Our walking and manipulation research group wants its own full-size humanoid: two legs, two arms with five-fingered hands, and a head. Every robot they can rent is closed, so they can't get at the joints. We'd build about 20 a year, for our labs and a few partner labs. It has to work where people work, so make it adult size, between 1.5 and 2 m tall. It must fit through an 800 mm door with its arms down, and weigh no more than 85 kg so that two people and a trolley can move it. They've fixed 31 driven axes in the body plus 12 drives in the hands, 3 kg payload in each hand, and 48 V to suit their supplies.

It should walk on flat floors, hold a one-legged stance as long as an experiment needs, pick up and sort parts with both hands, and lean forward to reach over a bench. It needs to see ahead and behind, hear people and talk back. It will be indoors and dry. I don't want cable loops hanging off the outside. Aim for an hour of mixed work on a charge, and a battery that comes out without stripping the robot. Anyone standing near must be able to cut the drives by hand. While gaits are being tuned it will hang from our overhead gantry, so give it something to hang by.

This is a premium machine: performance comes before cost, but don't spend on tooling that 20 a year can't repay. We have an ordinary prototype shop, and the usual suppliers nearby for castings, mouldings, sheet metal, welding, machining, printing, gears, springs, finishing and circuit boards. Researchers will take it apart often, so keep it serviceable.

# The design

**What 75 kg asks of the joints**

I budget 75 kg: 34 kg for head, torso, battery and pelvis, and 20.5 kg for each arm and leg pair. This is an estimate until the first robot is weighed. The legs stand 270 mm apart, so a one-legged stance loads the hip's roll axis with 75 × 9.81 × 0.135 = 99 N m, continuously. At the permitted 85 kg it would be 113 N m. This case sizes the hip, and it makes mass the number to guard.

Standing on the front edge of one foot, 180 mm ahead of the ankle, takes 736 N × 0.18 = 132 N m. The ankle peaks at 140; at 85 kg the edge would ask 150, so the gait must then keep the load further back. With one knee bent until the ankle stops at 30°, the knee stands about 0.2 m ahead of the load and carries 69 kg × 9.81 × 0.2 = 135 N m, more than its drive's continuous 100, so such a crouch can only be brief.

**One drive layout in five sizes**

The body has 27 rotary drives and four linear ones at the wrists. Finished actuators would save work, but they would fix the diameters and rarely leave a cable bore. I buy frameless motors, reducer sets and crossed-roller bearings, and build them into turned housings of 118, 96, 80, 66 and 54 mm.

The legs and the waist's yaw get cycloidal reducers, which tolerate the shocks of walking. The arms, neck and waist tilt get 100:1 strain wave sets, which are light and nearly free of play. With 88% efficiency assumed:

- Hip pitch and knee, size 118: 2.1 × 59 × 0.88 = 109 N m continuous and 337 N m peak, rated 100 and up to 320.
- Hip roll, size 96: at 59:1 its motor gives 1.4 × 59 × 0.88 = 73 N m, too little for the stance. At 85:1 it gives 105 N m, rated 100.
- Hip yaw, size 96 at 59:1, is rated 60 N m. Turning on one foot, with friction of 0.8 at a mean radius of 80 mm, takes 47 N m.

In each drive, pilots centre the reducer's ring and carrier, and two dowels in radial slots take the torque at each. The carrier's are loaded hardest: at 320 N m the two 5 mm dowels on its 58 mm circle carry 5.5 kN each, or 281 MPa of shear, with no help from friction.

**Keeping weight out of the lower leg**

A drive on the knee axis would be simplest, but it puts a 118 mm body at the knee and 2 kg of bought parts at the end of the thigh. I set it 142 mm higher and turn the shin through a 60 mm crank, a link and an equal lever. This parallelogram keeps the ratio at 1:1. Crank and lever lean 28° forward, which centres the 130° range, so the arms stay 25° clear of the link's line at both ends. The link's force there is 320 / (0.060 × sin 24.8°) = 12.7 kN.

An ankle with its own pitch drive would need all 140 N m in one unit near the foot. Two size 80 drives across the calf share it instead: 2.2 × 36 × 0.88 = 70 N m each. They work together for pitch and against each other for roll. Their 12 mm steel rods carry up to 2.4 kN each when the foot points 45° down; the 323 mm one buckles at about 20 kN.

**A waist that bends over a bench**

The waist uses the same cranks with shorter rods, above a cross with an open middle for the legs' cables. Leaning 40° forward with 3 kg hanging from each hand takes about 75 N m, with the upper body's centre taken 0.3 m above the waist. The pair is rated 100. With both arms stretched level as well it takes about 142 N m, against 150 peak.

**Arms and hands for 3 kg**

With the arm level, the load sits 626 mm from the shoulder: 18 N m, plus about 15 for the arm itself, against 50 rated. The elbow needs 15 of its 24 N m.

Two size 54 drives at the wrist would each bring over 270 g of bought parts. Two 84 g linear actuators under the forearm's sleeve and cuff do the work: 2 × 350 N × 11.5 mm = 8 N m on the weaker axis at mid-travel. The load asks about 3 N m of the 4 rated there. Bent to 45°, the lever shrinks and 2.8 N m are left, so that pose can only be brief.

Each hand has six drives. A finger's 180 N lead screw acts on a 5.7 mm lever, which gives 1 N m at the knuckle and at most 12 N at the fingertip. The screws lock themselves, so a grip holds without current. Heavy parts must lie across the fingers; a fingertip pinch won't carry 3 kg of smooth metal.

**Processes for twenty a year**

Casting and injection tools would not pay. Frames and brackets are milled from 7075-T6 and mostly anodised; drive parts are turned. The torso's front and back plates are laser-cut from 5 mm 6061-T6, and two milled side plates close them to a box round the battery.

Outer covers are powder-printed PA12 with 2.6 mm walls, painted, and split where the printer's size demands it. Laminated shells would be lighter but need moulds for every panel. Only the neck cover gets a mould, because it has to flex.

**Power, stopping and cables**

The bought 48 V, 0.9 kWh pack allows 900 W over an hour, of which the computers take 60 W. A button on the back and one on the chest, 1.36 m up, each open the contactor to all drives by way of a timer. Braking energy that the battery can't take goes into a 2.5 ohm resistor, about 23 A at 58 V.

Power and bus run from driver to driver, at most joints through hollow shafts with bores of 10 to 22 mm; at knee, ankle and wrist they pass beside the joint. The cores are loose and unsheathed, so they share each joint's twist along their length. Down the torso, each leg's cores lie in a sleeve and a printed guide, clear of the waist's cranks.

Two eye cameras, a chest camera with a range sensor, and depth cameras at belly and back look round. Microphones sit in the head and a speaker in the back.

**Building it and getting back in**

Each drive is built and closed as a unit. The torso frame rises from the pelvis over the waist cross, then come neck, covers and head. Feet go onto shins and shins onto thighs before the thighs are hung from the hips, which go onto the pelvis first. The arms come last. Each is built aside from the shoulder outward, each sleeve before the next joint traps it, and hung whole. The battery comes out after two hatch screws and four of its own. A closed sole would hide the foot's screws, and sensor work would cost a new one, so the glued sole has a hole under each screw.

**Check against the brief**

The hip's reducer and the waist's load must be settled, and the stop's crouch and the lifting eyes proved, before release.

- Height: met, 1.75 m. Door: met, about 0.61 m wide with arms down.
- Mass: 75 kg by estimate; to be weighed.
- Axes and voltage: met, 31 plus 12, at 48 V.
- Payload: met by the arms at full stretch with the wrists straight; the fingers' grip on 3 kg is to be tested. With both hands loaded, a one-legged stance takes 107 N m and the full lean with level arms 142 N m; both exceed the continuous ratings and can only be brief.
- One-legged stance, hands empty: to be tested at the estimated 75 kg, missed at 85. With the knee nearly straight the hip needs 99 of its 100 N m, or 113 at 85 kg, so it holds only if the estimated mass does. The roll drive must go to 100:1, which the model doesn't have: 1.4 × 100 × 0.88 = 123 N m is 9% over the 113, for 15% less speed. That takes 101 pins in the ring of a 96 mm drive, so the reducer's maker must first confirm it. The efficiency is assumed, so a long hold with a warm motor must still prove it.
- Bench reach: not shown yet; 40° of lean with both arms level and empty takes about 93 N m of the waist's 100, and the loaded lean comes as near its peak, both on estimated masses and an assumed centre. These must be worked out from the weighed parts; if either load runs over, the tilt drives must be stronger.
- Walking, sensing, sorting and one-hour running: to be tested.
- Battery access: met, six screws.
- Service: partly met; covers and drives unscrew, and the foot's screws are reached through holes in the sole, for a little less grip. But many covers hold by thread-forming screws in printed PA12, which wears with each refit. Those that come off often need metal inserts and machine screws, which aren't in the model yet.
- Cables: no hanging loops, but the leg's leads are open to touch from behind at the knee, and the foot sensor's thin lead behind the shin guard. Both places still need a guard drawn.
- Hand stop: partly met. One button on the back would be out of easy reach from the front, so there is a second on the chest, and either cuts every drive. There are no brakes, so a standing robot will fall. It must crouch first or hang from the gantry. Either button therefore halts the arms and brings the robot to a crouch, and a timer on the power board, independent of the computers, cuts all drives 2 s after the press. If the motion computer has failed, the arms may run on for those 2 s; until tests on the gantry prove the halt and the crouch from mid-step too, and that the limp robot doesn't tip over from its crouch, it runs near people only in the straps.
- Gantry: a lifting eye on each shoulder, 368 N each at rest. The straps get shock absorbers that hold each to 6 kN, seven times the weight of 85 kg, and one eye alone can take that: it puts 35 MPa on the 171 mm² of 7075-T6 beside the hole and, if only two of the collar's four M4 screws bear, 342 MPa of shear on them, about half of what class 12.9 holds. Each eye must first be proof-loaded to 7.5 kN; a fall into the straps, and what it does to the waist, is to be tested.
- Tooling: one neck mould. Total cost: not costed.

I accept some other limits. Ankles and wrists can't reach the ends of both axes at once. Each encoder needs calibrating in its drive. Three smaller faults stay open too. A few of the largest output flanges may need a slot eased, so the slots' width and position tolerances must be reworked. The foot cover has a thin edge, which must be thickened. The printed pockets for the belly, back and chest cameras are only 0.1 mm wider than the cameras; they must be opened to suit the printer's tolerance, and the fit needs checking on the first build.

design.py (build123d, millimetres) builds the pieces and their assembly, and ends with product, the parts list, where each made piece names the folder of its shop programs. Its other words: bodies: what moves as one, the first standing still; joins: how the copies of a body hold; joints: a tree, each at 0 in the pose drawn; loops: pins that close a linkage; couples: gears, screws, belts and cables; cables: drawn only; order: each copy with the way it comes from, and how far; show: about six seconds of the product at work; bends: pressed aside as the other moves; yearly: how many are made in a year; spec: the ratings, loads, sizes and flows of such a product; drives: what moves each axis; tools: tool points with their payload; balances: it walks, flies, swims or balances. Part 1 of 6:

FILE: design.py
"""Full-size electric humanoid: 31 body axes and 12 hand drives. It faces -y; its left is +x.

The left limbs are drawn; the right ones are their mirror images. Covers and frames are drawn
about the upright axis of their limb, at their heights above the floor.
"""

import math
from collections import defaultdict
from dataclasses import dataclass
from functools import cache
from itertools import accumulate

from build123d import *


# ---------------------------------------------------------------- skeleton
LEFT, RIGHT = 1, -1
LEG_X, HIP_Z, HIP_CANT = 135, 862, 30
THIGH_SEAM_Z = 778
KNEE_DRIVE_Y, KNEE_DRIVE_Z = 0, 612
KNEE_Y, KNEE_Z = 8, 470
ANKLE_Y, ANKLE_Z = -7, 62
WAIST_Z = 1054
ARM_X, SHOULDER_Z = 256, 1392
ELBOW_Z, WRIST_Z = 1122, 851
HAND_TURN = 26  # the palms look a little forward
NECK_Z = 1560

# ---------------------------------------------------------------- walls, fits and gaps
WALL = 2.6  # printed covers
SEAM = 1.0  # between covers that turn on each other
PROUD = 1.2  # raised rims and fields on the covers
PRESS = 0.02  # a shaft is this much over its hole
DRIVEN = 0.03  # and a dowel that carries load, which is m6 besides
SLOT_PLAY, SLOT_FLOAT = 0.05, 0.3  # a dowel's slot is this much wider than the dowel, and this much longer than wide
SEAT = 0.006  # a shaft is this much over a ball bearing's bore, k5
SLIDE = 0.02  # a bearing's ring slides into its seat, H7, and a crossed roller's onto its hub, g5
RUN = 0.02  # a journal is this much under its size, f7; its wrapped bush lies in an H7 bore and is as much over
PIN_PRESS = 0.05  # and such a pin is this much over the hole that holds it
SLIP = 0.04  # a pilot is this much under its hole
EASY = 0.12  # and a spigot under its barrel
BOND = 0.06  # room for retaining compound
LEAD = 0.4  # lead-in chamfers


# ---------------------------------------------------------------- sketches
X, Y, Z = Vector(1, 0, 0), Vector(0, 1, 0), Vector(0, 0, 1)
SIDE, FRONT, PLAN = (Plane.YZ, X), (Plane.XZ, Y), (Plane.XY, Z)  # sketches in (y, z), (x, z) and (x, y)
CUT, KEEP, FAR = Mode.SUBTRACT, Mode.INTERSECT, 400


def rounded(*corners):
    """A face through corners (u, v) or (u, v, radius)."""
    ends = []
    for k, (u, v, *r) in enumerate(corners):
        here = Vector(u, v)
        a, b = ((Vector(*corners[j % len(corners)][:2]) - here).normalized() for j in (k - 1, k + 1))
        half, r = math.radians(a.get_angle(b)) / 2, r[0] if r else 0
        ends.append((here + a * (r / math.tan(half)), here + (a + b).normalized() * (r / math.sin(half) - r), here + b * (r / math.tan(half))) if r else (here,))
    edges = []
    for this, following in zip(ends, ends[1:] + ends[:1]):
        edges += [Edge.make_three_point_arc(*this)] if len(this) > 1 else []
        edges += [Edge.make_line(this[-1], following[0])] if (this[-1] - following[0]).length > 1e-6 else []
    return Face(Wire(edges))


def belt(*circles):
    """A face inside a belt that runs anticlockwise round circles (u, v, radius); it passes inside those of negative radius."""
    runs = []
    for (u0, v0, r0), (u1, v1, r1) in zip(circles, circles[1:] + circles[:1]):
        runs.append(math.atan2(v1 - v0, u1 - u0) - math.acos((r0 - r1) / math.hypot(u1 - u0, v1 - v0)))
    on = lambda c, a: Vector(c[0] + c[2] * math.cos(a), c[1] + c[2] * math.sin(a))
    edges = []
    for k, c in enumerate(circles):
        a, b = runs[k - 1], runs[k]
        sweep = (b - a) % math.tau - (math.tau if c[2] < 0 else 0)
        edges += [Edge.make_three_point_arc(on(c, a), on(c, a + sweep / 2), on(c, b))] if c[2] else []
        edges.append(Edge.make_line(on(c, b), on(circles[(k + 1) % len(circles)], b)))
    return Face(Wire(edges))


def rect(u0, u1, v0, v1, r=0):
    return rounded((u0, v0, r), (u1, v0, r), (u1, v1, r), (u0, v1, r))


def disc(u, v, d):
    return Face(Wire.make_circle(d / 2, Plane((u, v, 0))))


def both(*half):
    """A face that is symmetric about u = 0, from the corners of its half."""
    return rounded(*half, *((-u, *rest) for u, *rest in half[::-1] if u))


def grown(face, by):
    return Face(face.outer_wire().offset_2d(by))


def blended(r, first, *others):
    """Faces as one, with the inside corners that an end mill leaves."""
    face = (first + others).face()
    edges = face.outer_wire().order_edges()
    sense = face.normal_at().Z
    return face.fillet_2d(r, [min(face.vertices(), key=lambda v: (Vector(v) - a @ 1).length) for a, b in zip(edges, edges[1:] + edges[:1]) if sense * (a % 1).cross(b % 0).Z < -0.05])


def prism(view, sketch, a=-FAR, b=FAR):
    return Solid.extrude(Pos(view[1] * a) * view[0].location * sketch, view[1] * (b - a))


def pad(view, sketch, a=-FAR, b=FAR, mode=Mode.ADD):
    """Extrudes a sketch from a to b along its view."""
    extrude(Pos(view[1] * a) * view[0].location * sketch, b - a, dir=view[1], mode=mode)


def pocket(view, sketch, a=-FAR, b=FAR):
    pad(view, sketch, a, b, CUT)


def half_section(*corners):
    """The half section of a round piece, from corners (diameter, z) or (diameter, z, chamfer)."""
    points = []
    for k, (d, z, *c) in enumerate(corners):
        here = Vector(d / 2, 0, z)
        near = [Vector(corners[j % len(corners)][0] / 2, 0, corners[j % len(corners)][1]) for j in (k - 1, k + 1)]
        points += [here + (p - here).normalized() * c[0] for p in near] if c else [here]
    return Face(Wire.make_polygon(points))


def frame(origin, z=Z, y=None):
    """A place with its own z, and its y if that matters."""
    z = Vector(z).normalized()
    y = Vector(y) if y is not None else (Y if abs(z.Z) > 0.9 else Z)
    return Location(Plane(origin, x_dir=y.cross(z), z_dir=z))


def peg(at, d, z0, z1):
    """A cylinder along the z of a place."""
    return at * Solid.make_cylinder(d / 2, z1 - z0, Plane((0, 0, z0)))


def bore(at, d, z0, z1):
    """A bore along the z of a place, with a lead-in at z0."""
    deep = math.copysign(LEAD, z1 - z0)
    return at * Solid.revolve(half_section((0, z0), (d + 2 * LEAD, z0), (d, z0 + deep), (d, z1), (0, z1)), 360, Axis.Z)


def circle_of(count, pcd, first, z=0):
    return tuple(Rot(0, 0, first + 360 * k / count) * Pos(pcd / 2, 0, z) for k in range(count))


# ---------------------------------------------------------------- screws
PITCH = {2: 0.4, 2.5: 0.45, 3: 0.5, 4: 0.7, 5: 0.8, 6: 1, 8: 1.25}
CLEAR = {2: 2.4, 2.2: 2.6, 2.5: 2.9, 2.9: 3.4, 3: 3.4, 4: 4.5, 5: 5.5, 6: 6.6, 8: 9}
CAP = {2: (3.8, 2, 1.5), 2.5: (4.5, 2.5, 2), 3: (5.5, 3, 2.5), 4: (7, 4, 3), 5: (8.5, 5, 4), 6: (10, 6, 5), 8: (13, 8, 6)}  # ISO 4762: head, its height, key
BUTTON = {3: (5.7, 1.65, 2), 4: (7.6, 2.2, 2.5), 6: (10.5, 3.3, 4), 8: (14, 4.4, 5)}  # ISO 7380
PAN = {2.2: (4.2, 1.8, 1.8), 2.9: (5.5, 2.4, 2.3)}  # thread-forming: head, its height, pilot hole
HEADS = {"Cap screw": CAP, "Button screw": BUTTON, "Plastic screw": PAN}
SINK = {2: 4.3, 2.2: 4.8, 2.5: 5.2, 2.9: 6.2, 3: 6.2, 4: 8.2, 5: 9.5, 6: 11, 8: 14.5}  # counterbores


@dataclass(frozen=True, eq=False)
class Screws:
    """A set of like screws. A seat is the place under a head, z outward; grip is what lies between it and the thread."""
    d: float
    length: float
    grip: float
    seats: tuple
    kind: str = "Cap screw"

    @property
    def name(self):
        return f"{self.kind} {'M' * (self.kind != 'Plastic screw')}{self.d:g}x{self.length:g}"

    def at(self, place):
        return Screws(self.d, self.length, self.grip, tuple(place * s for s in self.seats), self.kind)

    def holes(self, sink=0, more=0):
        """Clearance holes, with counterbores that deep."""
        return [peg(s, CLEAR[self.d], -self.grip - more, 0) for s in self.seats] + [peg(s, SINK[self.d], 0, sink) for s in self.seats if sink]

    def threads(self, through=0):
        """Tapped holes with their run-out, or pilot holes in plastic."""
        if self.kind == "Plastic screw":
            return [peg(s, PAN[self.d][2], -max(self.length + 1, self.grip + through), 0.5 - self.grip) for s in self.seats]
        if through:
            return [peg(s, self.d, -self.grip - through, -self.grip) for s in self.seats]
        end = -self.length - 1.6 * PITCH[self.d]
        return [peg(s, self.d, end, -self.grip) for s in self.seats] + [peg(s, self.d - PITCH[self.d], end - 1.6 * PITCH[self.d], end) for s in self.seats]

    def bosses(self, d, under=None, over=FAR / 4):
        """Posts for a cover on the heads' side, from the far end of the grip outward."""
        return [peg(s, d, -self.grip if under is None else -under, over) for s in self.seats]

    def posts(self, d, reach=FAR / 4):
        """Posts for the piece that holds the threads."""
        return [peg(s, d, -self.grip - reach, -self.grip) for s in self.seats]

    def lugs(self, d=8, under=13):
        """Bosses along y for two halves of a cover, webbed to its nearer flank."""
        return [prism(FRONT, belt((p.X, p.Z, d / 2), (p.X + math.copysign(40, p.X), p.Z, d / 2)), p.Y - under, p.Y + FAR / 4) for p in (s.position for s in self.seats)]

    def listed(self, depth):
        """The same threads, as a bought unit lists them."""
        return [{"male": False, "d": self.d, "pitch": PITCH[self.d], "from": tuple((s * Pos(0, 0, -self.grip)).position), "to": tuple((s * Pos(0, 0, -self.grip - depth)).position)} for s in self.seats]


def screws(d, length, grip, way, *points, kind="Cap screw"):
    return Screws(d, length, grip, tuple(frame(p, way) for p in points), kind)


@dataclass(frozen=True, eq=False)
class Dowels:
    """A set of like dowels, each half way across a joint; z points into the piece that slides onto it."""
    d: float
    length: float
    seats: tuple
    slot_depth: float = 0  # where that piece has slots for them

    name = property(lambda s: f"Hard pin {s.d:g}x{s.length:g}")

    def at(self, place):
        return Dowels(self.d, self.length, tuple(place * s for s in self.seats), self.slot_depth)

    def holes(self, tight, deep=0):
        """Blind holes in the piece that holds them, or holes through the other."""
        return [peg(s, self.d - DRIVEN, -deep or -self.length / 2 - 1, 0) if tight else peg(s, self.d + 0.03, 0, deep or self.length) for s in self.seats]

    def slots(self):
        """Slots along each seat's x, in a piece that a pilot centres: their flanks take the torque, their ends stand clear."""
        r = (self.d + SLOT_PLAY) / 2
        return [s * prism(PLAN, belt((-SLOT_FLOAT / 2, 0, r), (SLOT_FLOAT / 2, 0, r)), 0, self.slot_depth) for s in self.seats]


def dowels(d, length, way, *points):
    return Dowels(d, length, tuple(frame(p, way) for p in points))


def plastic_screws(length, grip, way, *points, d=2.9):
    return screws(d, length, grip, way, *points, kind="Plastic screw")


@cache
def make_screw(kind, d, length):
    head, high, key = HEADS[kind][d]
    crown = [(head, high, d / 10)] if kind == "Cap screw" else [(head, high / 4), (head * 0.85, high * 0.65), (head * 0.55, high)]
    tip = [(d / 5, -length), (d, 0.8 * d - length)] if kind == "Plastic screw" else [(d, -length, d / 9)]
    with BuildPart() as screw:
        revolve(half_section((0, -length), *tip, (d, 0), (head, 0), *crown, (0, high)), Axis.Z)
        with BuildSketch(Plane.XY.offset(high)):
            if kind == "Plastic screw":
                Rectangle(head / 2, d / 5)
                Rectangle(d / 5, head / 2)
            else:
                RegularPolygon(key / 2, 6, major_radius=False)
        extrude(amount=-0.55 * high, mode=CUT)
    return screw.part


def make_dowel(d, length):
    with BuildPart() as dowel:
        revolve(half_section((0, 0), (d, 0, d / 10), (d, length, d / 10), (0, length)), Axis.Z)
    return dowel.part


def make_ring(inner, outer, high, lead=0.0):
    """Bushes, shims, washers and the rings of bearings and encoders."""
    edge = (lead,) if lead else ()
    with BuildPart() as ring:
        revolve(half_section((inner, 0), (outer, 0, *edge), (outer, high, *edge), (inner, high)), Axis.Z)
    return ring.part


def make_liner(hole, long):
    """A flanged bush that lines a cable hole; z = 0 is under its flange."""
    with BuildPart() as liner:
        revolve(half_section((hole - 1.4, 0.8, 0.3), (hole + 1.6, 0.8), (hole + 1.6, 0), (hole - BOND, 0), (hole - BOND, -long, 0.2), (hole - 1.4, -long, 0.2)), Axis.Z)
    return liner.part


def make_cable_clip(d, stand):
    """The cable runs along y, so far above the foot."""
    with BuildPart() as clip:
        pad(FRONT, belt((0, stand, d / 2 + 1.2), (-2, 1, 0), (2, 1, 0)), -2, 2)
        pad(PLAN, rect(-4, 4, -4, 4, 1), 0, 1)
        pocket(FRONT, disc(0, stand, d + 0.2))
    return clip.part


def make_race(size, outer):
    """One ring of a bearing (bore, outside, width)."""
    d, big, wide = size
    race = d + 0.32 * (big - d)
    return make_ring(race + 0.1, big, wide, 0.3) if outer else make_ring(d, race, wide)


def make_nut(d, flats, high):
    with BuildPart() as nut:
        with BuildSketch():
            RegularPolygon(flats / 2, 6, major_radius=False)
            Circle(d / 2, mode=CUT)
        extrude(amount=high)
    return nut.part


def make_right(left):
    """The right-hand mate of a left-hand piece."""
    with BuildPart() as right:
        add(mirror(left, Plane.YZ, mode=Mode.PRIVATE))
    return right.part


# ---------------------------------------------------------------- outer bodies
# Oval rows: height, half width, front y, back y, fullness (2 is an ellipse; front and back if they differ).
HEAD = [(1516, 20, -56, -14, 2), (1526, 30, -76, 6, 2), (1540, 41, -94, 24, (1.9, 2)), (1558, 53, -99, 40, (1.8, 2)), (1580, 64, -101, 54, (1.8, 2.1)),
        (1605, 73, -101, 66, (1.8, 2.2)), (1630, 79, -101, 74, (1.85, 2.2)), (1655, 81, -100, 77, (1.95, 2.2)), (1680, 77, -96, 74, 2.1), (1705, 66, -86, 63, 2.1),
        (1727, 48, -66, 45, 2), (1741, 27, -42, 22, 2), (1747, 7, -18, -2, 2)]
NECK = [(1469, 72, -53, 53, 2), (1476, 71, -53, 53, 2), (1490, 60, -50, 52, 2), (1510, 50, -47, 49, 2), (1535, 45, -45, 46, 2), (1560, 43.5, -45, 45, 2), (1590, 43.5, -45, 45, 2)]
SHOULDER = [(1304, 42, -42, 42, 2), (1320, 43, -45, 45, 2.15), (1345, 45, -51, 51, 2.5), (1370, 47, -55, 55, 2.7), (1392, 47, -56, 56, 2.8),
            (1412, 42, -54, 54, 2.8), (1427, 31, -48, 48, 2.8), (1436, 17, -40, 40, 2.8), (1439, 5, -31, 31, 2.8)]
UPPER_ARM = [(1162, 35, -35, 35, 2), (1190, 36.5, -36.5, 36.5, 2), (1220, 38, -38, 38, 2), (1260, 41, -41, 41, 2), (1303, 42, -42, 42, 2)]
ELBOW = [(1027, 35, -35, 35, 2), (1045, 36, -35, 35, 2.05), (1070, 41, -37, 37, 2.3), (1095, 47, -39, 39, 2.7), (1122, 50, -41, 41, 3),
         (1143, 48, -36, 36, 3), (1158, 44, -23, 23, 3), (1165, 40, -8, 8, 3)]
FOREARM = [(937, 30, -30, 30, 2), (965, 32, -32, 32, 2), (995, 34, -34, 34, 2), (1026, 35, -35, 35, 2)]
HIP = [(778, 77, -79, 79, 2), (812, 78, -81, 79, 2), (843, 73, -82, 70, 2), (868, 62, -80, 46, 2.1), (887, 46, -74, 12, 2.2), (899, 26, -65, -18, 2.2), (904, 9, -54, -36, 2)]
THIGH = [(432, 52, -52, 50, 3), (475, 57, -72, 56, 3), (530, 63, -86, 62, 2.8), (585, 68, -94, 68, 2.7), (630, 71, -94, 73, 2.6),
         (685, 75, -86, 77, 2.3), (735, 76, -80, 78, 2.05), (778, 77, -79, 79, 2)]
THIGH_FLANK = [(425, 44), (480, 50), (560, 55), (640, 57), (668, 62), (690, 72), (706, 88)]  # height and half width of the scoops in its sides
PALM = [(758, 14, -35, 42, 5), (775, 15, -36, 43, 5), (800, 16, -36, 43, 4.6), (820, 16, -35, 42, 4.2), (829, 16, -32, 39, 3.8), (836, 16, -25, 30, 3)]

# Faceted rows: height, then the corners of the left half from front to back, each x, y and how far its rounding runs.
TORSO = [
    (1035, (35, -72, 9), (70, -70, 5), (80, -68, 4), (96, -62, 7), (110, -44, 9), (110, 44, 14), (86, 64, 22)),
    (1040, (35, -83, 9), (74, -81, 5), (86, -79, 4), (104, -72, 7), (120, -50, 9), (120, 48, 14), (94, 72, 22)),
    (1056, (35, -89, 9), (76, -87, 5), (88, -85, 4), (107, -78, 7), (124, -54, 9), (124, 50, 14), (97, 77, 22)),
    (1130, (35, -92, 9), (76, -89, 5), (88, -87, 4), (107, -80, 7), (126, -55, 9), (126, 52, 14), (98, 79, 22)),
    (1205, (35, -95, 9), (76, -92, 5), (88, -90, 4), (108, -82, 7), (130, -56, 9), (130, 54, 14), (101, 82, 22)),
    (1250, (35, -98, 9), (78, -95, 5), (92, -92, 4), (114, -83, 7), (140, -57, 9), (141, 56, 14), (108, 85, 22)),
    (1262, (35, -106, 9), (80, -102, 5), (100, -91, 4), (118, -83, 7), (145, -57, 9), (146, 57, 14), (111, 86, 22)),
    (1279, (35, -121, 9), (86, -115, 5), (109, -90, 4), (125, -82, 7), (153, -58, 9), (154, 58, 14), (116, 87, 22)),
    (1295, (38, -122, 9), (98, -113, 5), (116, -89, 4), (134, -80, 8), (163, -58, 9), (162, 58, 14), (122, 88, 22)),
    (1335, (42, -117, 9), (110, -105, 5), (126, -87, 4), (152, -76, 10), (179, -58, 9), (177, 58, 14), (132, 88, 22)),
    (1392, (45, -104, 9), (122, -91, 5), (134, -80, 4), (160, -72, 10), (183, -58, 9), (183, 58, 14), (138, 84, 22)),
    (1432, (46, -88, 9), (128, -76, 5), (137, -69, 4), (160, -60, 10), (182, -46, 9), (182, 46, 14), (138, 74, 22)),
    (1453, (44, -76, 9), (122, -62, 5), (133, -56, 4), (152, -46, 8), (171, -28, 9), (171, 28, 14), (130, 69, 22)),
    (1467, (36, -69, 9), (88, -56, 5), (100, -49, 4), (114, -38, 6), (126, -20, 8), (126, 20, 12), (92, 65, 20)),
    (1474, (28, -61, 8), (56, -49, 5), (66, -41, 4), (76, -29, 5), (83, -12, 6), (83, 16, 8), (56, 60, 16))]
LEDGE = [
    (1038, (40, -96, 9), (80, -92, 6), (94, -62, 6), (60, -40, 6)),
    (1045, (40, -108, 9), (82, -106, 6), (101, -66, 6), (60, -40, 6)),
    (1070, (40, -117, 9), (83, -115, 6), (108, -68, 6), (60, -40, 6)),
    (1077, (40, -114, 9), (82, -112, 6), (106, -68, 6), (60, -40, 6)),
    (1122, (40, -85, 9), (74, -83, 6), (88, -62, 6), (60, -40, 6))]
PELVIS = [
    (828, (10, -44, 4), (22, -43, 4), (32, -40, 4), (42, -32, 5), (48, -12, 8), (48, 12, 8), (32, 42, 12)),
    (836, (10, -58, 4), (24, -57, 4), (36, -54, 4), (52, -44, 6), (60, -16, 9), (60, 16, 9), (42, 56, 14)),
    (862, (10, -76, 4), (24, -75, 4), (39, -75, 4), (70, -70, 12), (92, -26, 14), (92, 26, 14), (70, 77, 24)),
    (900, (10, -85, 4), (22, -84, 4), (36, -82, 4), (96, -80, 20), (122, -32, 18), (122, 32, 18), (98, 82, 26)),
    (934, (10, -88, 4), (22, -87, 3), (34, -81, 3), (104, -78, 22), (138, -32, 18), (138, 32, 18), (106, 81, 26)),
    (962, (14, -82, 4), (34, -81, 3), (52, -72, 3), (108, -64, 22), (140, -26, 16), (140, 26, 16), (106, 77, 26)),
    (982, (18, -74, 4), (44, -72, 3), (63, -61, 3), (100, -50, 16), (126, -20, 14), (126, 20, 14), (92, 73, 26)),
    (1000, (20, -65, 4), (46, -60, 3), (62, -49, 3), (78, -36, 8), (90, -14, 10), (90, 14, 10), (62, 67, 22)),
    (1012, (18, -56, 4), (34, -48, 3), (44, -39, 3), (52, -28, 5), (58, -11, 7), (58, 11, 7), (40, 57, 18))]
SHIN = [
    (48, (10, -32, 5), (22, -27, 2), (26, -12, 5), (25, 10, 5), (14, 22, 6)),
    (75, (12, -41, 6), (28, -34, 2), (32, -14, 6), (31, 14, 6), (16, 28, 8)),
    (125, (15, -54, 8), (35, -45, 2), (42, -18, 10), (41, 22, 10), (22, 40, 10)),
    (205, (18, -69, 9), (42, -59, 2), (53, -24, 14), (53, 34, 12), (32, 56, 14)),
    (290, (19, -77, 9), (47, -68, 2), (59, -28, 14), (59, 44, 12), (40, 64, 16)),
    (370, (19, -79, 9), (46, -70, 2), (59, -26, 14), (60, 44, 12), (40, 64, 16)),
    (425, (18, -78, 9), (42, -70, 2), (57, -24, 16), (58, 38, 12), (40, 56, 16)),
    (478, (15, -76, 8), (35, -68, 2), (52, -26, 16), (54, 26, 12), (36, 44, 14)),
    (535, (10, -70, 5), (24, -64, 2), (40, -30, 12), (42, 10, 10), (28, 30, 10))]
# The foot's rows go all round, from the big toe outward.
FOOT = [
    (3, (-39, -188, 14), (12, -184, 20), (50, -156, 14), (55, -96, 30), (43, 0, 30), (36, 69, 26), (-36, 69, 26), (-43, 0, 30), (-53, -96, 30), (-53, -168, 11)),
    (16, (-39, -188, 14), (12, -184, 20), (50, -156, 14), (55, -96, 30), (44, 0, 30), (39, 74, 26), (-39, 74, 26), (-44, 0, 30), (-53, -96, 30), (-53, -168, 11)),
    (22, (-36, -179, 14), (12, -175, 20), (47, -150, 14), (53, -93, 30), (44, 0, 30), (40, 75, 26), (-40, 75, 26), (-44, 0, 30), (-51, -93, 30), (-50, -160, 11)),
    (32, (-28, -143, 14), (10, -143, 16), (38, -125, 12), (48, -76, 24), (44, 0, 30), (40, 76, 26), (-40, 76, 26), (-44, 0, 30), (-47, -76, 24), (-39, -127, 10)),
    (47, (-22, -108, 10), (8, -109, 12), (28, -98, 8), (40, -54, 20), (43, 0, 24), (40, 75, 26), (-40, 75, 26), (-43, 0, 24), (-39, -54, 20), (-29, -96, 8)),
    (70, (-18, -84, 8), (6, -84, 8), (22, -76, 6), (32, -40, 12), (38, 0, 16), (34, 68, 22), (-34, 68, 22), (-38, 0, 16), (-32, -40, 12), (-24, -74, 6))]
ROW_STEP = 12


def oval(z, half, front, back, full):
    """Poles of a closed spline round an oval row, from the back."""
    want = []
    for k in range(16):
        c, s = math.cos(math.pi / 2 + k * math.pi / 8), math.sin(math.pi / 2 + k * math.pi / 8)
        n = full[s > 0] if isinstance(full, tuple) else full
        r = (abs(c) ** n + abs(s) ** n) ** (-1 / n)
        want.append(Vector(half * r * c, (front + back) / 2 + (back - front) / 2 * r * s, z))
    poles = want
    for _ in range(8):
        poles = [p + w - (poles[k - 1] + p * 4 + poles[(k + 1) % 16]) / 6 for k, (p, w) in enumerate(zip(poles, want))]
    return poles


def faceted(z, *corners, whole=False):
    """Poles of a closed spline round a faceted row, from the back."""
    ring = corners[6:] + corners[:6] if whole else [(-x, y, r) for x, y, r in corners[::-1]] + list(corners)
    poles = []
    for k, (x, y, run) in enumerate(ring):
        here = Vector(x, y, z)
        before, after = (Vector(*ring[j % len(ring)][:2], z) - here for j in (k - 1, k + 1))
        poles += [here + before * min(run / before.length, 0.36), here, here + after * min(run / after.length, 0.36)]
    return poles


def evened(rings, step):
    """Rings at even steps, on curves through the given ones that never overshoot them."""
    flat = [[v for p in ring for v in p] for ring in rings]
    spans = [sum((q - p).length for p, q in zip(a, b)) / len(a) for a, b in zip(rings, rings[1:])]
    rates = [[(v - u) / h for u, v in zip(a, b)] for a, b, h in zip(flat, flat[1:], spans)]
    slopes = [rates[0], *([2 * p * q / (p + q) if p * q > 0 else 0 for p, q in zip(a, b)] for a, b in zip(rates, rates[1:])), rates[-1]]
    starts, count, out = [0, *accumulate(spans)], max(round(sum(spans) / step), 6), []
    for i in range(count + 1):
        s = starts[-1] * i / count
        k = max(j for j in range(len(spans)) if starts[j] <= s)
        t, h = (s - starts[k]) / spans[k], spans[k]
        row = [(1 + 2 * t) * (1 - t) ** 2 * a + t * (1 - t) ** 2 * h * p + t * t * (3 - 2 * t) * b + t * t * (t - 1) * h * q for a, b, p, q in zip(flat[k], flat[k + 1], slopes[k], slopes[k + 1])]
        out.append([Vector(*row[j:j + 3]) for j in range(0, len(row), 3)])
    return out


def skin(rows, wall=0.0, shut=(), step=ROW_STEP, whole=False):
    """The solid through the rows, or with a wall the room inside it. The room runs past each end that isn't shut ("top", "bottom")."""
    rings = evened([faceted(*r, whole=whole) if isinstance(r[1], tuple) else oval(*r) for r in rows], step)
    if wall:
        last, n = len(rings) - 1, len(rings[0])
        inward = lambda i, k: (rings[min(i + 1, last)][k] - rings[max(i - 1, 0)][k]).cross((rings[i][(k + 1) % n] - rings[i][k]).normalized() + (rings[i][k] - rings[i][k - 1]).normalized()).normalized()
        rings = [[p + inward(i, k) * wall for k, p in enumerate(ring)] for i, ring in enumerate(rings)]
        for i, end, way in ((0, "bottom", 1), (-1, "top", -1)):
            z = rows[i][0] + way * (wall if end in shut else -0.5)
            rings[i] = [Vector(p.X, p.Y, z) for p in rings[i]]
    return Solid.make_loft([Wire([Edge.make_bspline(ring, range(len(ring) + 1), 3, periodic=True)]) for ring in rings])


# ---------------------------------------------------------------- joint drives, all
# z = 0 is the face that is screwed to a bracket, and the output looks along +z. From the front: seal ring with the
# crossed-roller bearing, reducer, housing with the frameless motor, shield, two encoder rings, driver board, cover.
# The bracket's screws go through the seal ring into the reducer's steel ring, and the link's through the flange into its carrier.
# Both joints stand open by NIP, so the screws clamp the output bearing's two rings; two dowels in each take the torque.
# A pilot centres each joint, so its dowels stand in radial slots of the seal ring and of the flange.
# The rotor shaft runs in a bearing on each side of the reducer's input: one in the carrier, one in the ring's back wall.
RACE_FRONT, CLAMP_H, SEAL_T, PILOT_H, GAP = -1.5, 2, 3, 3, 1  # the output bearing's front, and the reducer's pilot behind it
NIP, RELIEF = 0.2, 0.6  # the bearing's rings are up to 0.12 under their width; the seal ring stands clear of the turning one
GEAR_WALL, SHIELD_T, SHIELD_RIM, SHRINK = 2, 2, 4.5, 0.09  # the shield goes into the warmed housing
WAVE_T = 0.8  # the wave washer that preloads the rotor's bearings, as fitted
READ_GAP, READ_H, RING_T, TRACK_W = 1.6, 1.1, 1, 3  # from the board to the encoders' tracks, and the height of their read chips
PAD_ANGLES = (145, 213, -35, 20)  # phases U, V and W and the thermistor, seen from the motor
BOARD_T, COVER_T, LEAD_FUSE_T = 1.6, 1.3, 3


@dataclass(frozen=True)
class Board:
    d: float
    hole: float
    pcd: float
    room: float  # under the cover
    socket: tuple  # with its plug in it: wide, long, high
    overhang: float  # of the outer plug
    leg: float  # holes for the sockets' power legs
    leads: tuple  # the motor's leads: diameter, and how many to a phase
    pad_r: float  # where they are soldered

    tracks = property(lambda s: [s.hole / 2 + r for r in (2.3, 5.3, 9.8)])  # radii of the output encoder's two tracks and of the motor encoder's one, and of their read chips
    sockets = property(lambda s: (0.5 - s.d / 2 - s.overhang + s.socket[1] / 2, s.d / 2 - 0.5 - s.socket[1] / 2))  # along y: one looks out over the rim, one toward the hollow shaft
    lead_hole = property(lambda s: round(s.leads[0] * (0.7 + 0.45 * s.leads[1]), 1))

    @property
    def screws(self):
        grip = self.room - 2
        return Screws(2.5, 8 if grip < 4 else 10, grip + 0.1, tuple(s * Rot(180, 0, 0) for s in circle_of(2, self.pcd, 0, -grip - 0.1)))

    @property
    def socket_legs(self):
        """Two power legs at the closed end of a socket: place and hole."""
        return [(s * self.socket[0] / 3.2, self.socket[1] / 2 - 3.5, self.leg) for s in (-1, 1)]

    legs = property(lambda s: [(x, y + middle) for middle in s.sockets for x, y, _ in s.socket_legs])


@dataclass(frozen=True)
class Drive:
    od: int
    spigot: float
    flange: float
    cross: tuple  # crossed-roller bearing: bore, outside, width
    rows: int  # how many of them, as a matched set
    shoulder: float  # bore of the shoulder that its outer ring bears on
    ball: tuple  # rotor bearings
    neck: float  # of the rotor shaft, where the inner seal runs
    plate: float  # the bracket that it is screwed to
    mount: tuple  # screws: size, length, count, circle
    tie: tuple  # two screws that draw seal ring, reducer and housing together: size, length, circle
    out: tuple  # output screws: size, length, count, circle, link under the head
    bore: float  # the cable's plug passes through it
    gearing: tuple  # depths behind z = 0 between which the reducer's gearing lies
    pin: tuple  # dowels from the carrier into the flange
    motor: tuple  # rotor's diameter, length over the windings, length of each end winding
    board: Board
    proud: float = 0.4  # of the mounting screws' heads over the bracket

    face = property(lambda s: s.plate + GAP)
    pilot = property(lambda s: s.bore + 4)
    tube = property(lambda s: s.bore + 2)
    hub = property(lambda s: s.ball[0] + 2)  # the bore of the reducer's input
    race_z = property(lambda s: RACE_FRONT - s.rows * s.cross[2])
    carrier_z = property(lambda s: RACE_FRONT - NIP)
    ring_z = property(lambda s: s.race_z - CLAMP_H)
    gear_z = property(lambda s: -s.gearing[0])
    gear = property(lambda s: s.gearing[1])
    washer_z = property(lambda s: s.gear_z + s.ball[2])  # the front of the bearing in the carrier
    ball_z = property(lambda s: -s.gear - GAP - s.ball[2])  # the back of the one in the wall
    sink = property(lambda s: s.mount[0] - s.proud)
    seat_z = property(lambda s: s.plate - s.sink)
    joint_z = property(lambda s: s.seat_z - s.mount[1] - 0.9)
    register = property(lambda s: s.tie[2] - s.tie[0] - 3)  # the reducer's spigot in the housing
    gear_d = property(lambda s: s.cross[1] - 4)
    wall_z = property(lambda s: -s.gear - GEAR_WALL)
    shield_z = property(lambda s: s.wall_z - s.motor[1] - 2 * GAP)
    back_z = property(lambda s: s.shield_z - SHIELD_T - SHIELD_RIM)
    stack = property(lambda s: (s.shield_z + GAP + s.motor[2], s.wall_z - GAP - s.motor[2]))  # the laminations and magnets
    link = property(lambda s: s.out[4] + s.out[0])  # a link this thick takes the heads
    dowel = property(lambda s: (4, 10) if s.od > 90 else (3, 8))
    dowel_at = property(lambda s: Pos(0, s.out[3] / 2, s.face - s.dowel[1] / 2 - 1))
    flat = property(lambda s: 0.8 if s.od > 70 else 0.5)  # depth of the flats on the rotor shaft
    winding_r = property(lambda s: max(s.motor[0] / 2 + 3.4, s.board.pad_r + 3.3 * s.board.leads[0]))  # where the leads leave the stator
    slot = property(lambda s: 5.5 if s.od > 70 else 3.5)  # for the leads, in the shield

    @property
    def mount_screws(self):
        d, length, count, pcd = self.mount
        return Screws(d, length, self.seat_z - self.ring_z, circle_of(count, pcd, 45 * (count == 4), self.seat_z))

    @property
    def tie_screws(self):
        d, length, pcd = self.tie
        grip = length - 1.6 * d
        return Screws(d, length, grip, circle_of(2, pcd, 90 if self.mount[2] < 8 else 67.5, self.joint_z + grip))

    @property
    def out_screws(self):
        d, length, count, pcd, under = self.out
        return Screws(d, length, under + self.face - self.carrier_z, circle_of(count, pcd, 0 if count == 6 else 180 / count, self.face + under))

    @property
    def ring_dowels(self):
        count, pcd = self.mount[2:]
        return Dowels(*self.dowel, circle_of(2, pcd, 45 * (count == 4) - 180 / count, self.ring_z), self.dowel[1] / 2 + 1)

    @property
    def carrier_dowels(self):
        count, pcd = self.out[2:4]
        return Dowels(*self.pin, circle_of(2, pcd, 30 * (count == 6), self.carrier_z), self.face - self.carrier_z)

    @property
    def carrier_depth(self):
        """Of the blind threads in the carrier."""
        return self.out[1] - self.out_screws.grip + 1

    def seat_holes(self, at, shape=bore):
        """What a bracket needs to carry this drive."""
        return [shape(at, self.spigot, 0, self.plate), *self.mount_screws.at(at).holes(self.sink, self.ring_z)]

    def link_holes(self, at, thick):
        """What a link needs to sit on the output: pilot bore, dowel hole and screw holes."""
        mine = self.out_screws.at(at)
        return [bore(at, self.pilot, self.face, self.face + thick), peg(at * self.dowel_at, self.dowel[0] + 0.03, self.dowel[1] / 2 + 1, self.dowel[1] / 2 + 1 + min(thick, 20)),
                *mine.holes(thick - self.out[4], self.out[4] - mine.grip)]


LEG_BOARD = Board(68, 22, 60, 5, (16, 21, 8), 8, 2.8, (2, 2), 28)
LARGE_BOARD = Board(64, 16, 56, 6.5, (13.6, 20, 5.4), 8, 1.8, (1.6, 1), 25.5)
SMALL_BOARD = Board(47, 10, 40, 6.5, (8, 11, 5), 3, 1.2, (1, 1), 18)
# Static tilting moments of the output bearings: 1160, 670, 205, 114 and 70 N m, against peaks of 425, 346, 80, 73 and 43.
# The motors work at 20 kPa of shear in the air gap when rated, and 60 at their peak.
D118 = Drive(118, 96, 76, (70, 100, 13), 1, 92, (30, 42, 7), 27, 8, (5, 25, 8, 109), (2.5, 20, 109), (6, 25, 8, 58, 4.5), 22, (16.5, 27.5), (5, 12), (82, 15.5, 2.5), LEG_BOARD)
D96 = Drive(96, 76, 56, (50, 80, 13), 1, 72, (30, 42, 7), 27, 7, (4, 25, 6, 88), (2.5, 20, 88), (5, 20, 6, 40, 5), 22, (16.5, 27), (5, 12), (64, 16, 2.5), LEG_BOARD)
D80 = Drive(80, 64, 54, (50, 66, 8), 1, 60.5, (25, 32, 4), 20, 6, (3, 20, 6, 73), (2.5, 16, 73), (4, 20, 6, 38, 3.5), 15, (14.5, 25), (4, 12), (50, 15, 2.5), LARGE_BOARD, -0.1)  # cranks sweep over its heads
D66 = Drive(66, 52, 43, (40, 51, 5), 2, 48.5, (15, 21, 4), 14, 5, (3, 20, 6, 60), (2, 16, 59.5), (3, 16, 6, 30, 3), 10, (14.5, 22), (3, 8), (38, 13, 2), SMALL_BOARD)
D54 = Drive(54, 42, 33, (30, 41, 5), 2, 38.5, (15, 21, 4), 14, 5, (2.5, 20, 4, 49), (2, 16, 48), (3, 14, 4, 22, 3), 10, (14.5, 21), (3, 8), (32, 11, 2), SMALL_BOARD)


def make_housing(s):
    """Holds the stator and the shield; it carries the motor's torque only."""
    stator, shield = s.od - 5 + BOND, s.od - 4
    with BuildPart() as housing:
        revolve(half_section((s.register + SLIP, s.joint_z, LEAD), (s.od, s.joint_z, LEAD), (s.od, s.back_z, LEAD), (shield, s.back_z, LEAD), (shield, s.shield_z), (stator, s.shield_z),
                             (stator, s.wall_z - GAP), (s.register + SLIP, s.wall_z - GAP)), Axis.Z)
        add(s.tie_screws.threads(), mode=CUT)
    return housing.part


def make_seal_ring(s):
    """Seats the output bearing, carries the lip seal and is the drive's pilot. Its shoulder touches the outer ring only."""
    seal, seat, top, clear = s.flange + 6 - PRESS, s.cross[1] + SLIDE, s.plate - 0.5, s.flange + 4.6
    with BuildPart() as ring:
        revolve(half_section((seal, top, 0.3), (s.spigot - SLIP, top, LEAD), (s.spigot - SLIP, 0), (s.od, 0, LEAD), (s.od, s.ring_z + NIP, LEAD), (seat, s.ring_z + NIP, 0.3), (seat, RACE_FRONT),
                             (s.shoulder, RACE_FRONT), (s.shoulder, RACE_FRONT + RELIEF), (clear, RACE_FRONT + RELIEF), (clear, top - SEAL_T - 0.5), (seal, top - SEAL_T - 0.5)), Axis.Z)
        add(s.mount_screws.holes() + s.tie_screws.holes(10) + s.ring_dowels.slots(), mode=CUT)
    return ring.part


def make_lip_seal(d):
    """For a shaft of this diameter; the grease is on the side of z = 0."""
    with BuildPart() as seal:
        revolve(half_section((d + 6, 0), (d + 6, SEAL_T), (d + 1, SEAL_T), (d + 1, 1.6), (d, 0.8), (d + 2, 0.4), (d + 2.4, 2), (d + 4.4, 2), (d + 4.4, 0)), Axis.Z)
    return seal.part


def make_output_flange(s):
    """It clamps the output bearing's inner ring, and the lip seal runs on it. Its tube leads the cable through the drive and turns the output encoder's ring at the back."""
    top, end = s.face + PILOT_H, s.back_z + READ_GAP
    with BuildPart() as flange:
        revolve(half_section((s.bore, top, LEAD), (s.pilot - SLIP, top, LEAD), (s.pilot - SLIP, s.face), (s.flange, s.face, LEAD), (s.flange, RACE_FRONT), (s.pilot + DRIVEN, RACE_FRONT),
                             (s.pilot + DRIVEN, s.carrier_z - PILOT_H, LEAD), (s.tube, s.carrier_z - PILOT_H), (s.tube, end, 0.2), (s.bore, end, 0.3)), Axis.Z)
        add(s.out_screws.holes() + s.carrier_dowels.slots(), mode=CUT)
        add(peg(s.dowel_at, s.dowel[0] - PRESS, 0, s.dowel[1]), mode=CUT)
    return flange.part


def make_reducer_ring(s):
    """Pin ring or circular spline with its tapped flange. Its pilot clamps the output bearing, and its back wall holds the rotor's rear bearing."""
    hub, seat, pilot, lip = s.ball[1] + s.ball[2] - 1, s.ball[1] + SLIDE, s.cross[1] - SLIDE, s.ball[1] - 2
    with BuildPart() as ring:
        revolve(half_section((s.gear_d, s.race_z), (pilot, s.race_z, 0.3), (pilot, s.ring_z), (s.od, s.ring_z, LEAD), (s.od, s.joint_z, LEAD), (s.register, s.joint_z), (s.register, s.wall_z, LEAD),
                             (hub, s.wall_z), (hub, s.ball_z - 1), (lip, s.ball_z - 1), (lip, s.ball_z), (seat, s.ball_z), (seat, -s.gear, LEAD), (s.gear_d, -s.gear)), Axis.Z)
        add(s.mount_screws.threads(s.ring_z - s.joint_z) + s.tie_screws.holes() + s.ring_dowels.holes(True, s.ring_z - s.joint_z), mode=CUT)
    return ring.part


def make_reducer_output(s, cycloidal):
    """The carrier, which holds the rotor's front bearing and the inner seal, with the flexspline or with the two loose cycloid discs on its pins; without lobes and teeth"""
    low, rim, cam, floor = 0.5 - s.gear, s.gear_d - 0.6, s.ball[1] + 2.6, s.washer_z + WAVE_T
    seat, seal = s.ball[1] + SLIDE, s.neck + 6 - PRESS
    with BuildPart() as output:
        revolve(half_section((s.pilot, s.carrier_z, 0.3), (s.cross[0] - SLIDE, s.carrier_z, 0.3), (s.cross[0] - SLIDE, s.race_z), (s.flange, s.race_z), (s.flange, s.gear_z),
                             (seat, s.gear_z, LEAD), (seat, floor), (seal, floor, 0.2), (seal, floor + SEAL_T), (s.pilot, floor + SEAL_T)), Axis.Z)
        if cycloidal:
            thick = (s.gear_z - low) / 2 - 0.2
            for z in (low, low + thick + 0.2):
                pad(PLAN, disc(0, 0, rim) - disc(0, 0, cam), z, z + thick)
            add([peg(at, 5, low, s.gear_z) for at in circle_of(6, min((rim + cam) / 2, s.flange - 5.5), 30)])
        else:
            revolve(half_section((s.flange - 2, s.gear_z), (rim, s.gear_z), (rim, low), (rim - 1.6, low), (rim - 1.6, s.gear_z - 0.6), (s.flange - 2, s.gear_z - 0.6)), Axis.Z)
        add(s.out_screws.threads(s.carrier_depth) + s.carrier_dowels.holes(True, s.pin[1] / 2 + 0.3), mode=CUT)
    return output.part


def two_flats(d, deep):
    """A round with two flats."""
    return (disc(0, 0, d) & rect(-d, d, deep - d / 2, d / 2 - deep)).face()


def make_reducer_input(s, cycloidal):
    """Twin eccentric with its rollers, or wave generator, with a lead-in to its bore and flats; drawn round"""
    seat = s.hub
    with BuildPart() as gear:
        pad(PLAN, disc(0, 0, s.ball[1] + 2 if cycloidal else s.gear_d - 2.8), 0, s.gear + s.gear_z - 1.5)
        pocket(PLAN, two_flats(seat, s.flat - BOND))
        revolve(half_section((0, 0), (seat + 2 * LEAD, 0), (seat - 2 * s.flat, LEAD + s.flat), (0, LEAD + s.flat)), Axis.Z, mode=CUT)
    return gear.part


def make_rotor_shaft(s):
    """The reducer's input is pressed on against the collar first, and then both bearings; the rotor is bonded on the tail. Two pairs of flats carry the torque."""
    d, hub, collar, bore = s.ball[0] + SEAT, s.hub + PRESS, s.hub + 3, min(s.tube + 0.6, s.neck - 1.6)
    nose, tail, stop, back = s.washer_z + WAVE_T + SEAL_T - 0.4, s.back_z + READ_GAP + RING_T + 0.4, 0.5 - s.gear, s.ball_z + s.ball[2]
    with BuildPart() as shaft:
        revolve(half_section((bore, nose), (s.neck, nose, 0.3), (s.neck, s.washer_z), (d, s.washer_z, 0.3), (d, s.gear_z), (hub, s.gear_z, 0.3), (hub, stop), (collar, stop), (collar, stop - 1),
                             (hub, stop - 1), (hub, back), (d, back), (d, tail, 0.3), (bore, tail)), Axis.Z)
        for seat, low, top in ((hub, stop, nose), (d, tail, s.ball_z)):
            for side in (-1, 1):
                pocket(PLAN, rect(-d, d, *sorted((side * (seat / 2 - s.flat), side * d))), low, top)
    return shaft.part


def make_rotor(s):
    """Magnet ring on its bell; its hub butts on the rear bearing's inner ring."""
    d, (low, top), web, hub, end = s.motor[0], s.stack, s.ball_z - 1.5, s.ball[0] + 1.8, s.ball_z - 7.5
    with BuildPart() as rotor:
        revolve(half_section((0, s.ball_z), (hub, s.ball_z), (hub, web), (d - 7, web), (d - 7, top), (d, top), (d, low), (d - 7, low), (d - 7, web - 3), (hub + 2, web - 3), (hub + 2, end), (0, end)), Axis.Z)
        pocket(PLAN, two_flats(s.ball[0] + BOND, s.flat))
    return rotor.part


def make_stator(s):
    """Lamination stack with its potted end windings."""
    bore, d, (low, top), ends = s.motor[0] + 0.8, s.od - 5, s.stack, s.motor[2]
    with BuildPart() as stator:
        revolve(half_section((d, top), (d, low), (d - 3, low), (d - 3, low - ends, 0.8), (bore + 2, low - ends, 0.8), (bore + 2, low), (bore, low),
                             (bore, top), (bore + 2, top), (bore + 2, top + ends, 0.8), (d - 3, top + ends, 0.8), (d - 3, top)), Axis.Z)
    return stator.part


def make_shield(s):
    """It closes the motor, cools the driver board that lies on its rim, and is pulled by that board's threads."""
    b, hole, floor = s.board, s.ball[0] + 2, s.shield_z - SHIELD_T
    rim = b.pcd - 6
    with BuildPart() as shield:
        revolve(half_section((hole, s.shield_z, 0.3), (s.od - 4 + SHRINK, s.shield_z, LEAD), (s.od - 4 + SHRINK, s.back_z, LEAD), (rim, s.back_z, LEAD), (rim, floor), (hole, floor)), Axis.Z)
        add(b.screws.at(Pos(0, 0, s.back_z)).threads(SHIELD_T + SHIELD_RIM), mode=CUT)
        for angle in PAD_ANGLES:  # for the motor's leads
            pocket(PLAN, Rot(0, 0, angle) * belt((rim / 2 - s.slot / 2, 0, s.slot / 2 + 0.25), (s.winding_r - 0.3, 0, s.slot / 2 + 0.25)), s.back_z, floor + 0.3)
            add(peg(Rot(0, 0, angle) * Pos(s.winding_r - 0.3, 0), s.slot, floor + 0.3, s.shield_z), mode=CUT)
        for x, y in b.legs[1::2]:  # for the sockets' legs
            pocket(PLAN, rect(-x - 4, x + 4, *sorted((y * 0.5, y + math.copysign(4, y))), 3), s.back_z, s.back_z + 3)
    return shield.part

def make_encoder_ring(s, motor):
    """The tracks face the board, one round the other; z = 0 is their face. The output's ring has two, a nonius of 15 and 16 pole pairs; the motor's reaches over it."""
    inner, outer = (2 * s.board.tracks[1 + motor] + w for w in (-TRACK_W, TRACK_W))
    web = RING_T + 0.4
    with BuildPart() as ring:
        if motor:
            revolve(half_section((inner, 0), (outer, 0), (outer, web + 1.1), (s.ball[0] + BOND, web + 1.1), (s.ball[0] + BOND, web), (inner, web)), Axis.Z)
        else:
            revolve(half_section((s.tube + BOND, 0), (outer, 0), (outer, RING_T), (s.tube + BOND, RING_T)), Axis.Z)
    return ring.part


def make_driver_board(b):
    """Its parts stand on +z, and its three read chips on its underside; in the drive it lies upside down."""
    with BuildPart() as board:
        with BuildSketch():
            Circle(b.d / 2)
            Circle(b.hole / 2, mode=CUT)
            with Locations(*[(-s.position.X, s.position.Y) for s in b.screws.seats]):
                Circle(1.35, mode=CUT)
            with Locations(*[Rot(0, 0, 180 - angle) * Pos(b.pad_r, 0) for angle in PAD_ANGLES[:3]]):
                Circle(b.lead_hole / 2, mode=CUT)
            with Locations(*b.legs):
                Circle(b.leg / 2, mode=CUT)
        extrude(amount=BOARD_T)
    return board.part


def make_socket(wide, long, high):
    """A keyed socket with its straight or angled plug in it."""
    with BuildPart() as socket:
        pad(FRONT, rounded((-wide / 2, 0), (wide / 2, 0), (wide / 2, high - 1.2), (wide / 2 - 1.2, high), (-wide / 2, high)), -long / 2, long / 2)
    return socket.part


def make_drive_cover(b):
    """It leaves both plugs open to the fingers."""
    room, half = -BOARD_T - b.room, b.socket[0] / 2 + 1.5
    with BuildPart() as cover:
        revolve(half_section((0, room - COVER_T), (b.d + 3.2, room - COVER_T, 0.6), (b.d + 3.2, -0.3), (b.d + 0.6, -0.3), (b.d + 0.6, room), (0, room)), Axis.Z)
        add([peg(s, 7.4, BOARD_T - b.screws.grip, -room - b.screws.grip) for s in b.screws.seats])
        add(b.screws.holes(b.room), mode=CUT)
        pocket(PLAN, rect(-half, half, -b.d, b.sockets[0] + b.socket[1] / 2 + 0.5))
        pocket(PLAN, rect(-half, half, 0, b.d))
        pocket(PLAN, disc(0, 0, b.hole + 4))
    return cover.part


# ---------------------------------------------------------------- leg: where its drives lie
CANT = Vector(math.cos(math.radians(HIP_CANT)), 0, -math.sin(math.radians(HIP_CANT)))
HIP_REACH, HIP_ROLL_Y, HIP_YAW_Z = 67.5, -41, 742
HIP_PITCH = frame(Vector(0, 0, HIP_Z) - CANT * HIP_REACH, CANT, Y)
HIP_OWN = frame((0, 0, HIP_Z), CANT, Y)  # the hip bracket's own axes: z along the pitch axis
HIP_ROLL = frame((0, HIP_ROLL_Y, HIP_Z), -Y, CANT)
HIP_ROLL_OUT = frame((0, HIP_ROLL_Y, HIP_Z), -Y, Z)
HIP_YAW = frame((0, 0, HIP_YAW_Z), -Z, Y)
HIP_YAW_OUT = frame((0, 0, HIP_YAW_Z), -Z, X)
WEB_X, HUB_X, FORK_X = 12, 20, 31.5  # the thigh's web and the knee's hub and fork
KNEE_DRIVE = frame((-WEB_X, KNEE_DRIVE_Y, KNEE_DRIVE_Z), -X, Z)
KNEE_CRANK, KNEE_LEAN, KNEE_HUB_R = 60, 28, 24  # crank and shin lever lean so far forward when the leg is straight
KNEE_ARM = Vector(0, -KNEE_CRANK * math.sin(math.radians(KNEE_LEAN)), KNEE_CRANK * math.cos(math.radians(KNEE_LEAN)))
KNEE_OUT = frame((-WEB_X, KNEE_DRIVE_Y, KNEE_DRIVE_Z), -X, KNEE_ARM)
KNEE_SPAN = math.hypot(KNEE_DRIVE_Y - KNEE_Y, KNEE_DRIVE_Z - KNEE_Z)
KNEE_BEARING, THRUST_T, FORK_PLAY = (20, 32, 20), 0.8, 0.2  # the fork goes over the bearings' inner rings with this play, and the axle's screw closes it
KNEE_RACE = HUB_X + GAP - FORK_PLAY / 2  # width of an inner ring
LINK_PIN, LINK_RUN, LINK_BUSH, LINK_T, LINK_EYE, LEVER_TIP = 16, 22, 25, 10, 16, 14  # the stud's seat, the pin's journal, its bush; radii of the link's eye and the levers' tips
STUD_HEAD, STUD_SPIGOT, LEVER_T = (22, 2.5), 3, FORK_X - HUB_X - GAP
LINK_SCREW = screws(8, 16, 2.5, Z, (0, 0, STUD_SPIGOT + 2.5))
SHIN_X, CALF_MOUNT_X = 18, 12
CALF_OUTS = (frame((-CALF_MOUNT_X, 2, 385), -X, Y), frame((CALF_MOUNT_X, -19, 301), X, Y))
CALF_DRIVES = (frame(CALF_OUTS[0].position, -X, Z), frame(CALF_OUTS[1].position, X, Z))
LEVER, CRANK_T = 42, 9.5  # cranks, heel and waist lever; the ball's bolt ends 0.5 inside the crank
BALL_D, BALL_W, EYE_D, EYE_W, EYE_REACH, ROD_D, ROD_THREAD, NUT_T = 18, 16, 23, 6, 28, 12, 8, 4
BALL_BORE, BALL_NECK, BALL_SEAT_R = 8, 12, 8.5
ROD_IN = 12  # a rod reaches so far into its ends
HEEL_X = 20
CROSS, PITCH_PIN, ROLL_PIN, LUG_T = (20, 28, 24), 16, 10, 10
ROLL_LONG, ROLL_FLAT, PULL_THREAD, PIN_LOCK = 50, (0.5, 7), (5, 8), (6, 12)  # the roll pin's flat: depth, length; the thread in its front end; its set screw
SOLE_T, FOOT_PLATE_Z, SENSOR_D, SENSOR_Z, ANKLE_BASE_Z = 3, 10, 70, 29, 39
FOOT_TOP_Z, CALF_Z = 46, 265
THICK_CLIP, THIN_CLIP = (6, 5), (2.5, 4.5)  # cable, its height above the clip's foot
KNEE_CLIP, ANKLE_CLIP = frame((FORK_X, KNEE_Y - 8, KNEE_Z - 26), X, Z), frame((-SHIN_X, ANKLE_Y - 6, ANKLE_Z + 24), -X, Z)

THIGH_HEAD_Z, THIGH_HEAD_Y, THIGH_FLANGE_Z = 685, 42, HIP_YAW_Z - D96.face - D96.link
THIGH_LAP_X, THIGH_LAP_Z, THIGH_FRONT_R = 28, 683, 68  # the web is thickened where it laps the head; the flange in front of the knee drive
THIGH_SCREWS = screws(6, 25, 10, -X, *((-WEB_X - 10, y, z) for y in (-35, 35) for z in (THIGH_HEAD_Z + 7, THIGH_FLANGE_Z - 7)))
THIGH_DOWELS = dowels(6, 20, -X, *((-WEB_X, y, (THIGH_HEAD_Z + THIGH_FLANGE_Z) / 2) for y in (-35, 35)))
KNEE_SCREW = screws(8, 16, 2, X, (FORK_X + 2, KNEE_Y, KNEE_Z), kind="Button screw")
BALL_SCREW = screws(BALL_BORE, 25, BALL_W, Z, (0, 0, BALL_W / 2), kind="Button screw")
CRANK_BALL = Pos(0, LEVER, D80.face + CRANK_T + BALL_W / 2)
HEEL_BALLS = tuple(frame((s * (HEEL_X + BALL_W / 2), ANKLE_Y + LEVER, ANKLE_Z), X * s) for s in (-1, 1))
SENSOR_TOP = Screws(5, 12, 5, tuple(Pos(0, ANKLE_Y) * s for s in circle_of(4, 56, 45, SENSOR_Z + 5)))
SENSOR_FOOT = Screws(4, 10, 2.8, tuple(Pos(0, ANKLE_Y) * s * Rot(180, 0, 0) for s in circle_of(8, 42, 22.5, FOOT_PLATE_Z - 2.8)))
FOOT_SCREWS = plastic_screws(13, 4, -Z, *((x, y, FOOT_PLATE_Z - 4) for x, y in ((-26, -112), (26, -108), (0, 61))))
SADDLE, YOKE_WINDOW = (43, 40, -26), (792, 818)  # half width, back and lips of the hip bracket; the yoke's cable window
YOKE_RIB, YOKE_T, YOKE_GROOVE = (51.5, 62, 12), 18, (4.5, 7)  # the rib's inner and outer radius and depth; the plate; its cable groove: half width, depth
COWL_SCREWS = screws(3, 10, 4, Y, *((x, SADDLE[1] + 4, -44) for x in (-37, 37)))  # in the hip bracket's axes
HIP_SPLIT_Y, HIP_RIM_Z, THIGH_SPLIT_Y, WRAP_Z, CALF_SPLIT_Y = 44, 812, 34, 692, 46
HIP_SCREWS = plastic_screws(25, YOKE_T, Y, *((x, HIP_ROLL_Y - D96.face, 807) for x in (-22, 22)))
HIP_BACK_SCREWS = plastic_screws(9.5, 3, Y, *((x, HIP_SPLIT_Y + 3, 795) for x in (-55, 55)))
THIGH_BACK_SCREWS = screws(3, 10, 4, Y, *((x, THIGH_HEAD_Y + 4, THIGH_FLANGE_Z + 5) for x in (-19, 19)))
WRAP_SCREWS = plastic_screws(9.5, 3, Y, *((x, THIGH_SPLIT_Y + 3, z) for x in (-61, 61) for z in (716, 760)))
THIGH_SIDE_SCREWS = screws(3, 10, 4, -X, *((-HUB_X - 4, y, z) for y, z in ((6, 524), (4, 677))))
SHIN_SCREWS = plastic_screws(19, 10, Y, (0, -29, 178), (0, -29, 435))
CALF_SCREWS = plastic_screws(9.5, 3, Y, *((x, CALF_SPLIT_Y + 3, 343) for x in (-53, 53)))
CALF_FOOT_SCREW = screws(3, 10, 4, Y, (0, 33, CALF_Z + 9))


def make_hip_bracket():
    """From the pitch drive's output to the roll drive, which lies in its saddle."""
    own, (half, back, lips) = HIP_OWN.inverse(), SADDLE
    base, front, r = D118.face - HIP_REACH, HIP_ROLL_Y - D96.plate, D96.od / 2
    with BuildPart() as bracket:
        pad(FRONT, rect(-half, half, base, lips), HIP_ROLL_Y, back)
        pad(FRONT, belt((0, 0, r + 2), (8 - half, base, 0), (half - 8, base, 0)), front, HIP_ROLL_Y)
        pocket(FRONT, disc(0, 0, D96.od + 0.6), HIP_ROLL_Y)
        add(D96.seat_holes(own * HIP_ROLL) + D118.link_holes(own * HIP_PITCH, lips - base) + COWL_SCREWS.threads(), mode=CUT)
        pocket(PLAN, rect(-4.5, 4.5, 0, back - 2, 3.5), base + 2, 0)  # cable groove
    return bracket.part


def cowl_body(inset):
    with BuildPart() as body:
        outline = lambda y, z, r: Pos(0, y) * FRONT[0].location * belt((0, z, r - inset), (-47, -44, 26 - inset), (18, -52, 34 - inset))
        loft([outline(HIP_ROLL_Y - 5 - 3 * bool(inset), 0, 55), outline(14, 0, 55), outline(50 - inset, -10, 44)], ruled=True)
        fillet(body.edges().group_by(Axis.Y)[-1], 7 - inset)
        pad(PLAN, disc(0, 0, 2 * (76 - inset)), mode=KEEP)
    return body.part
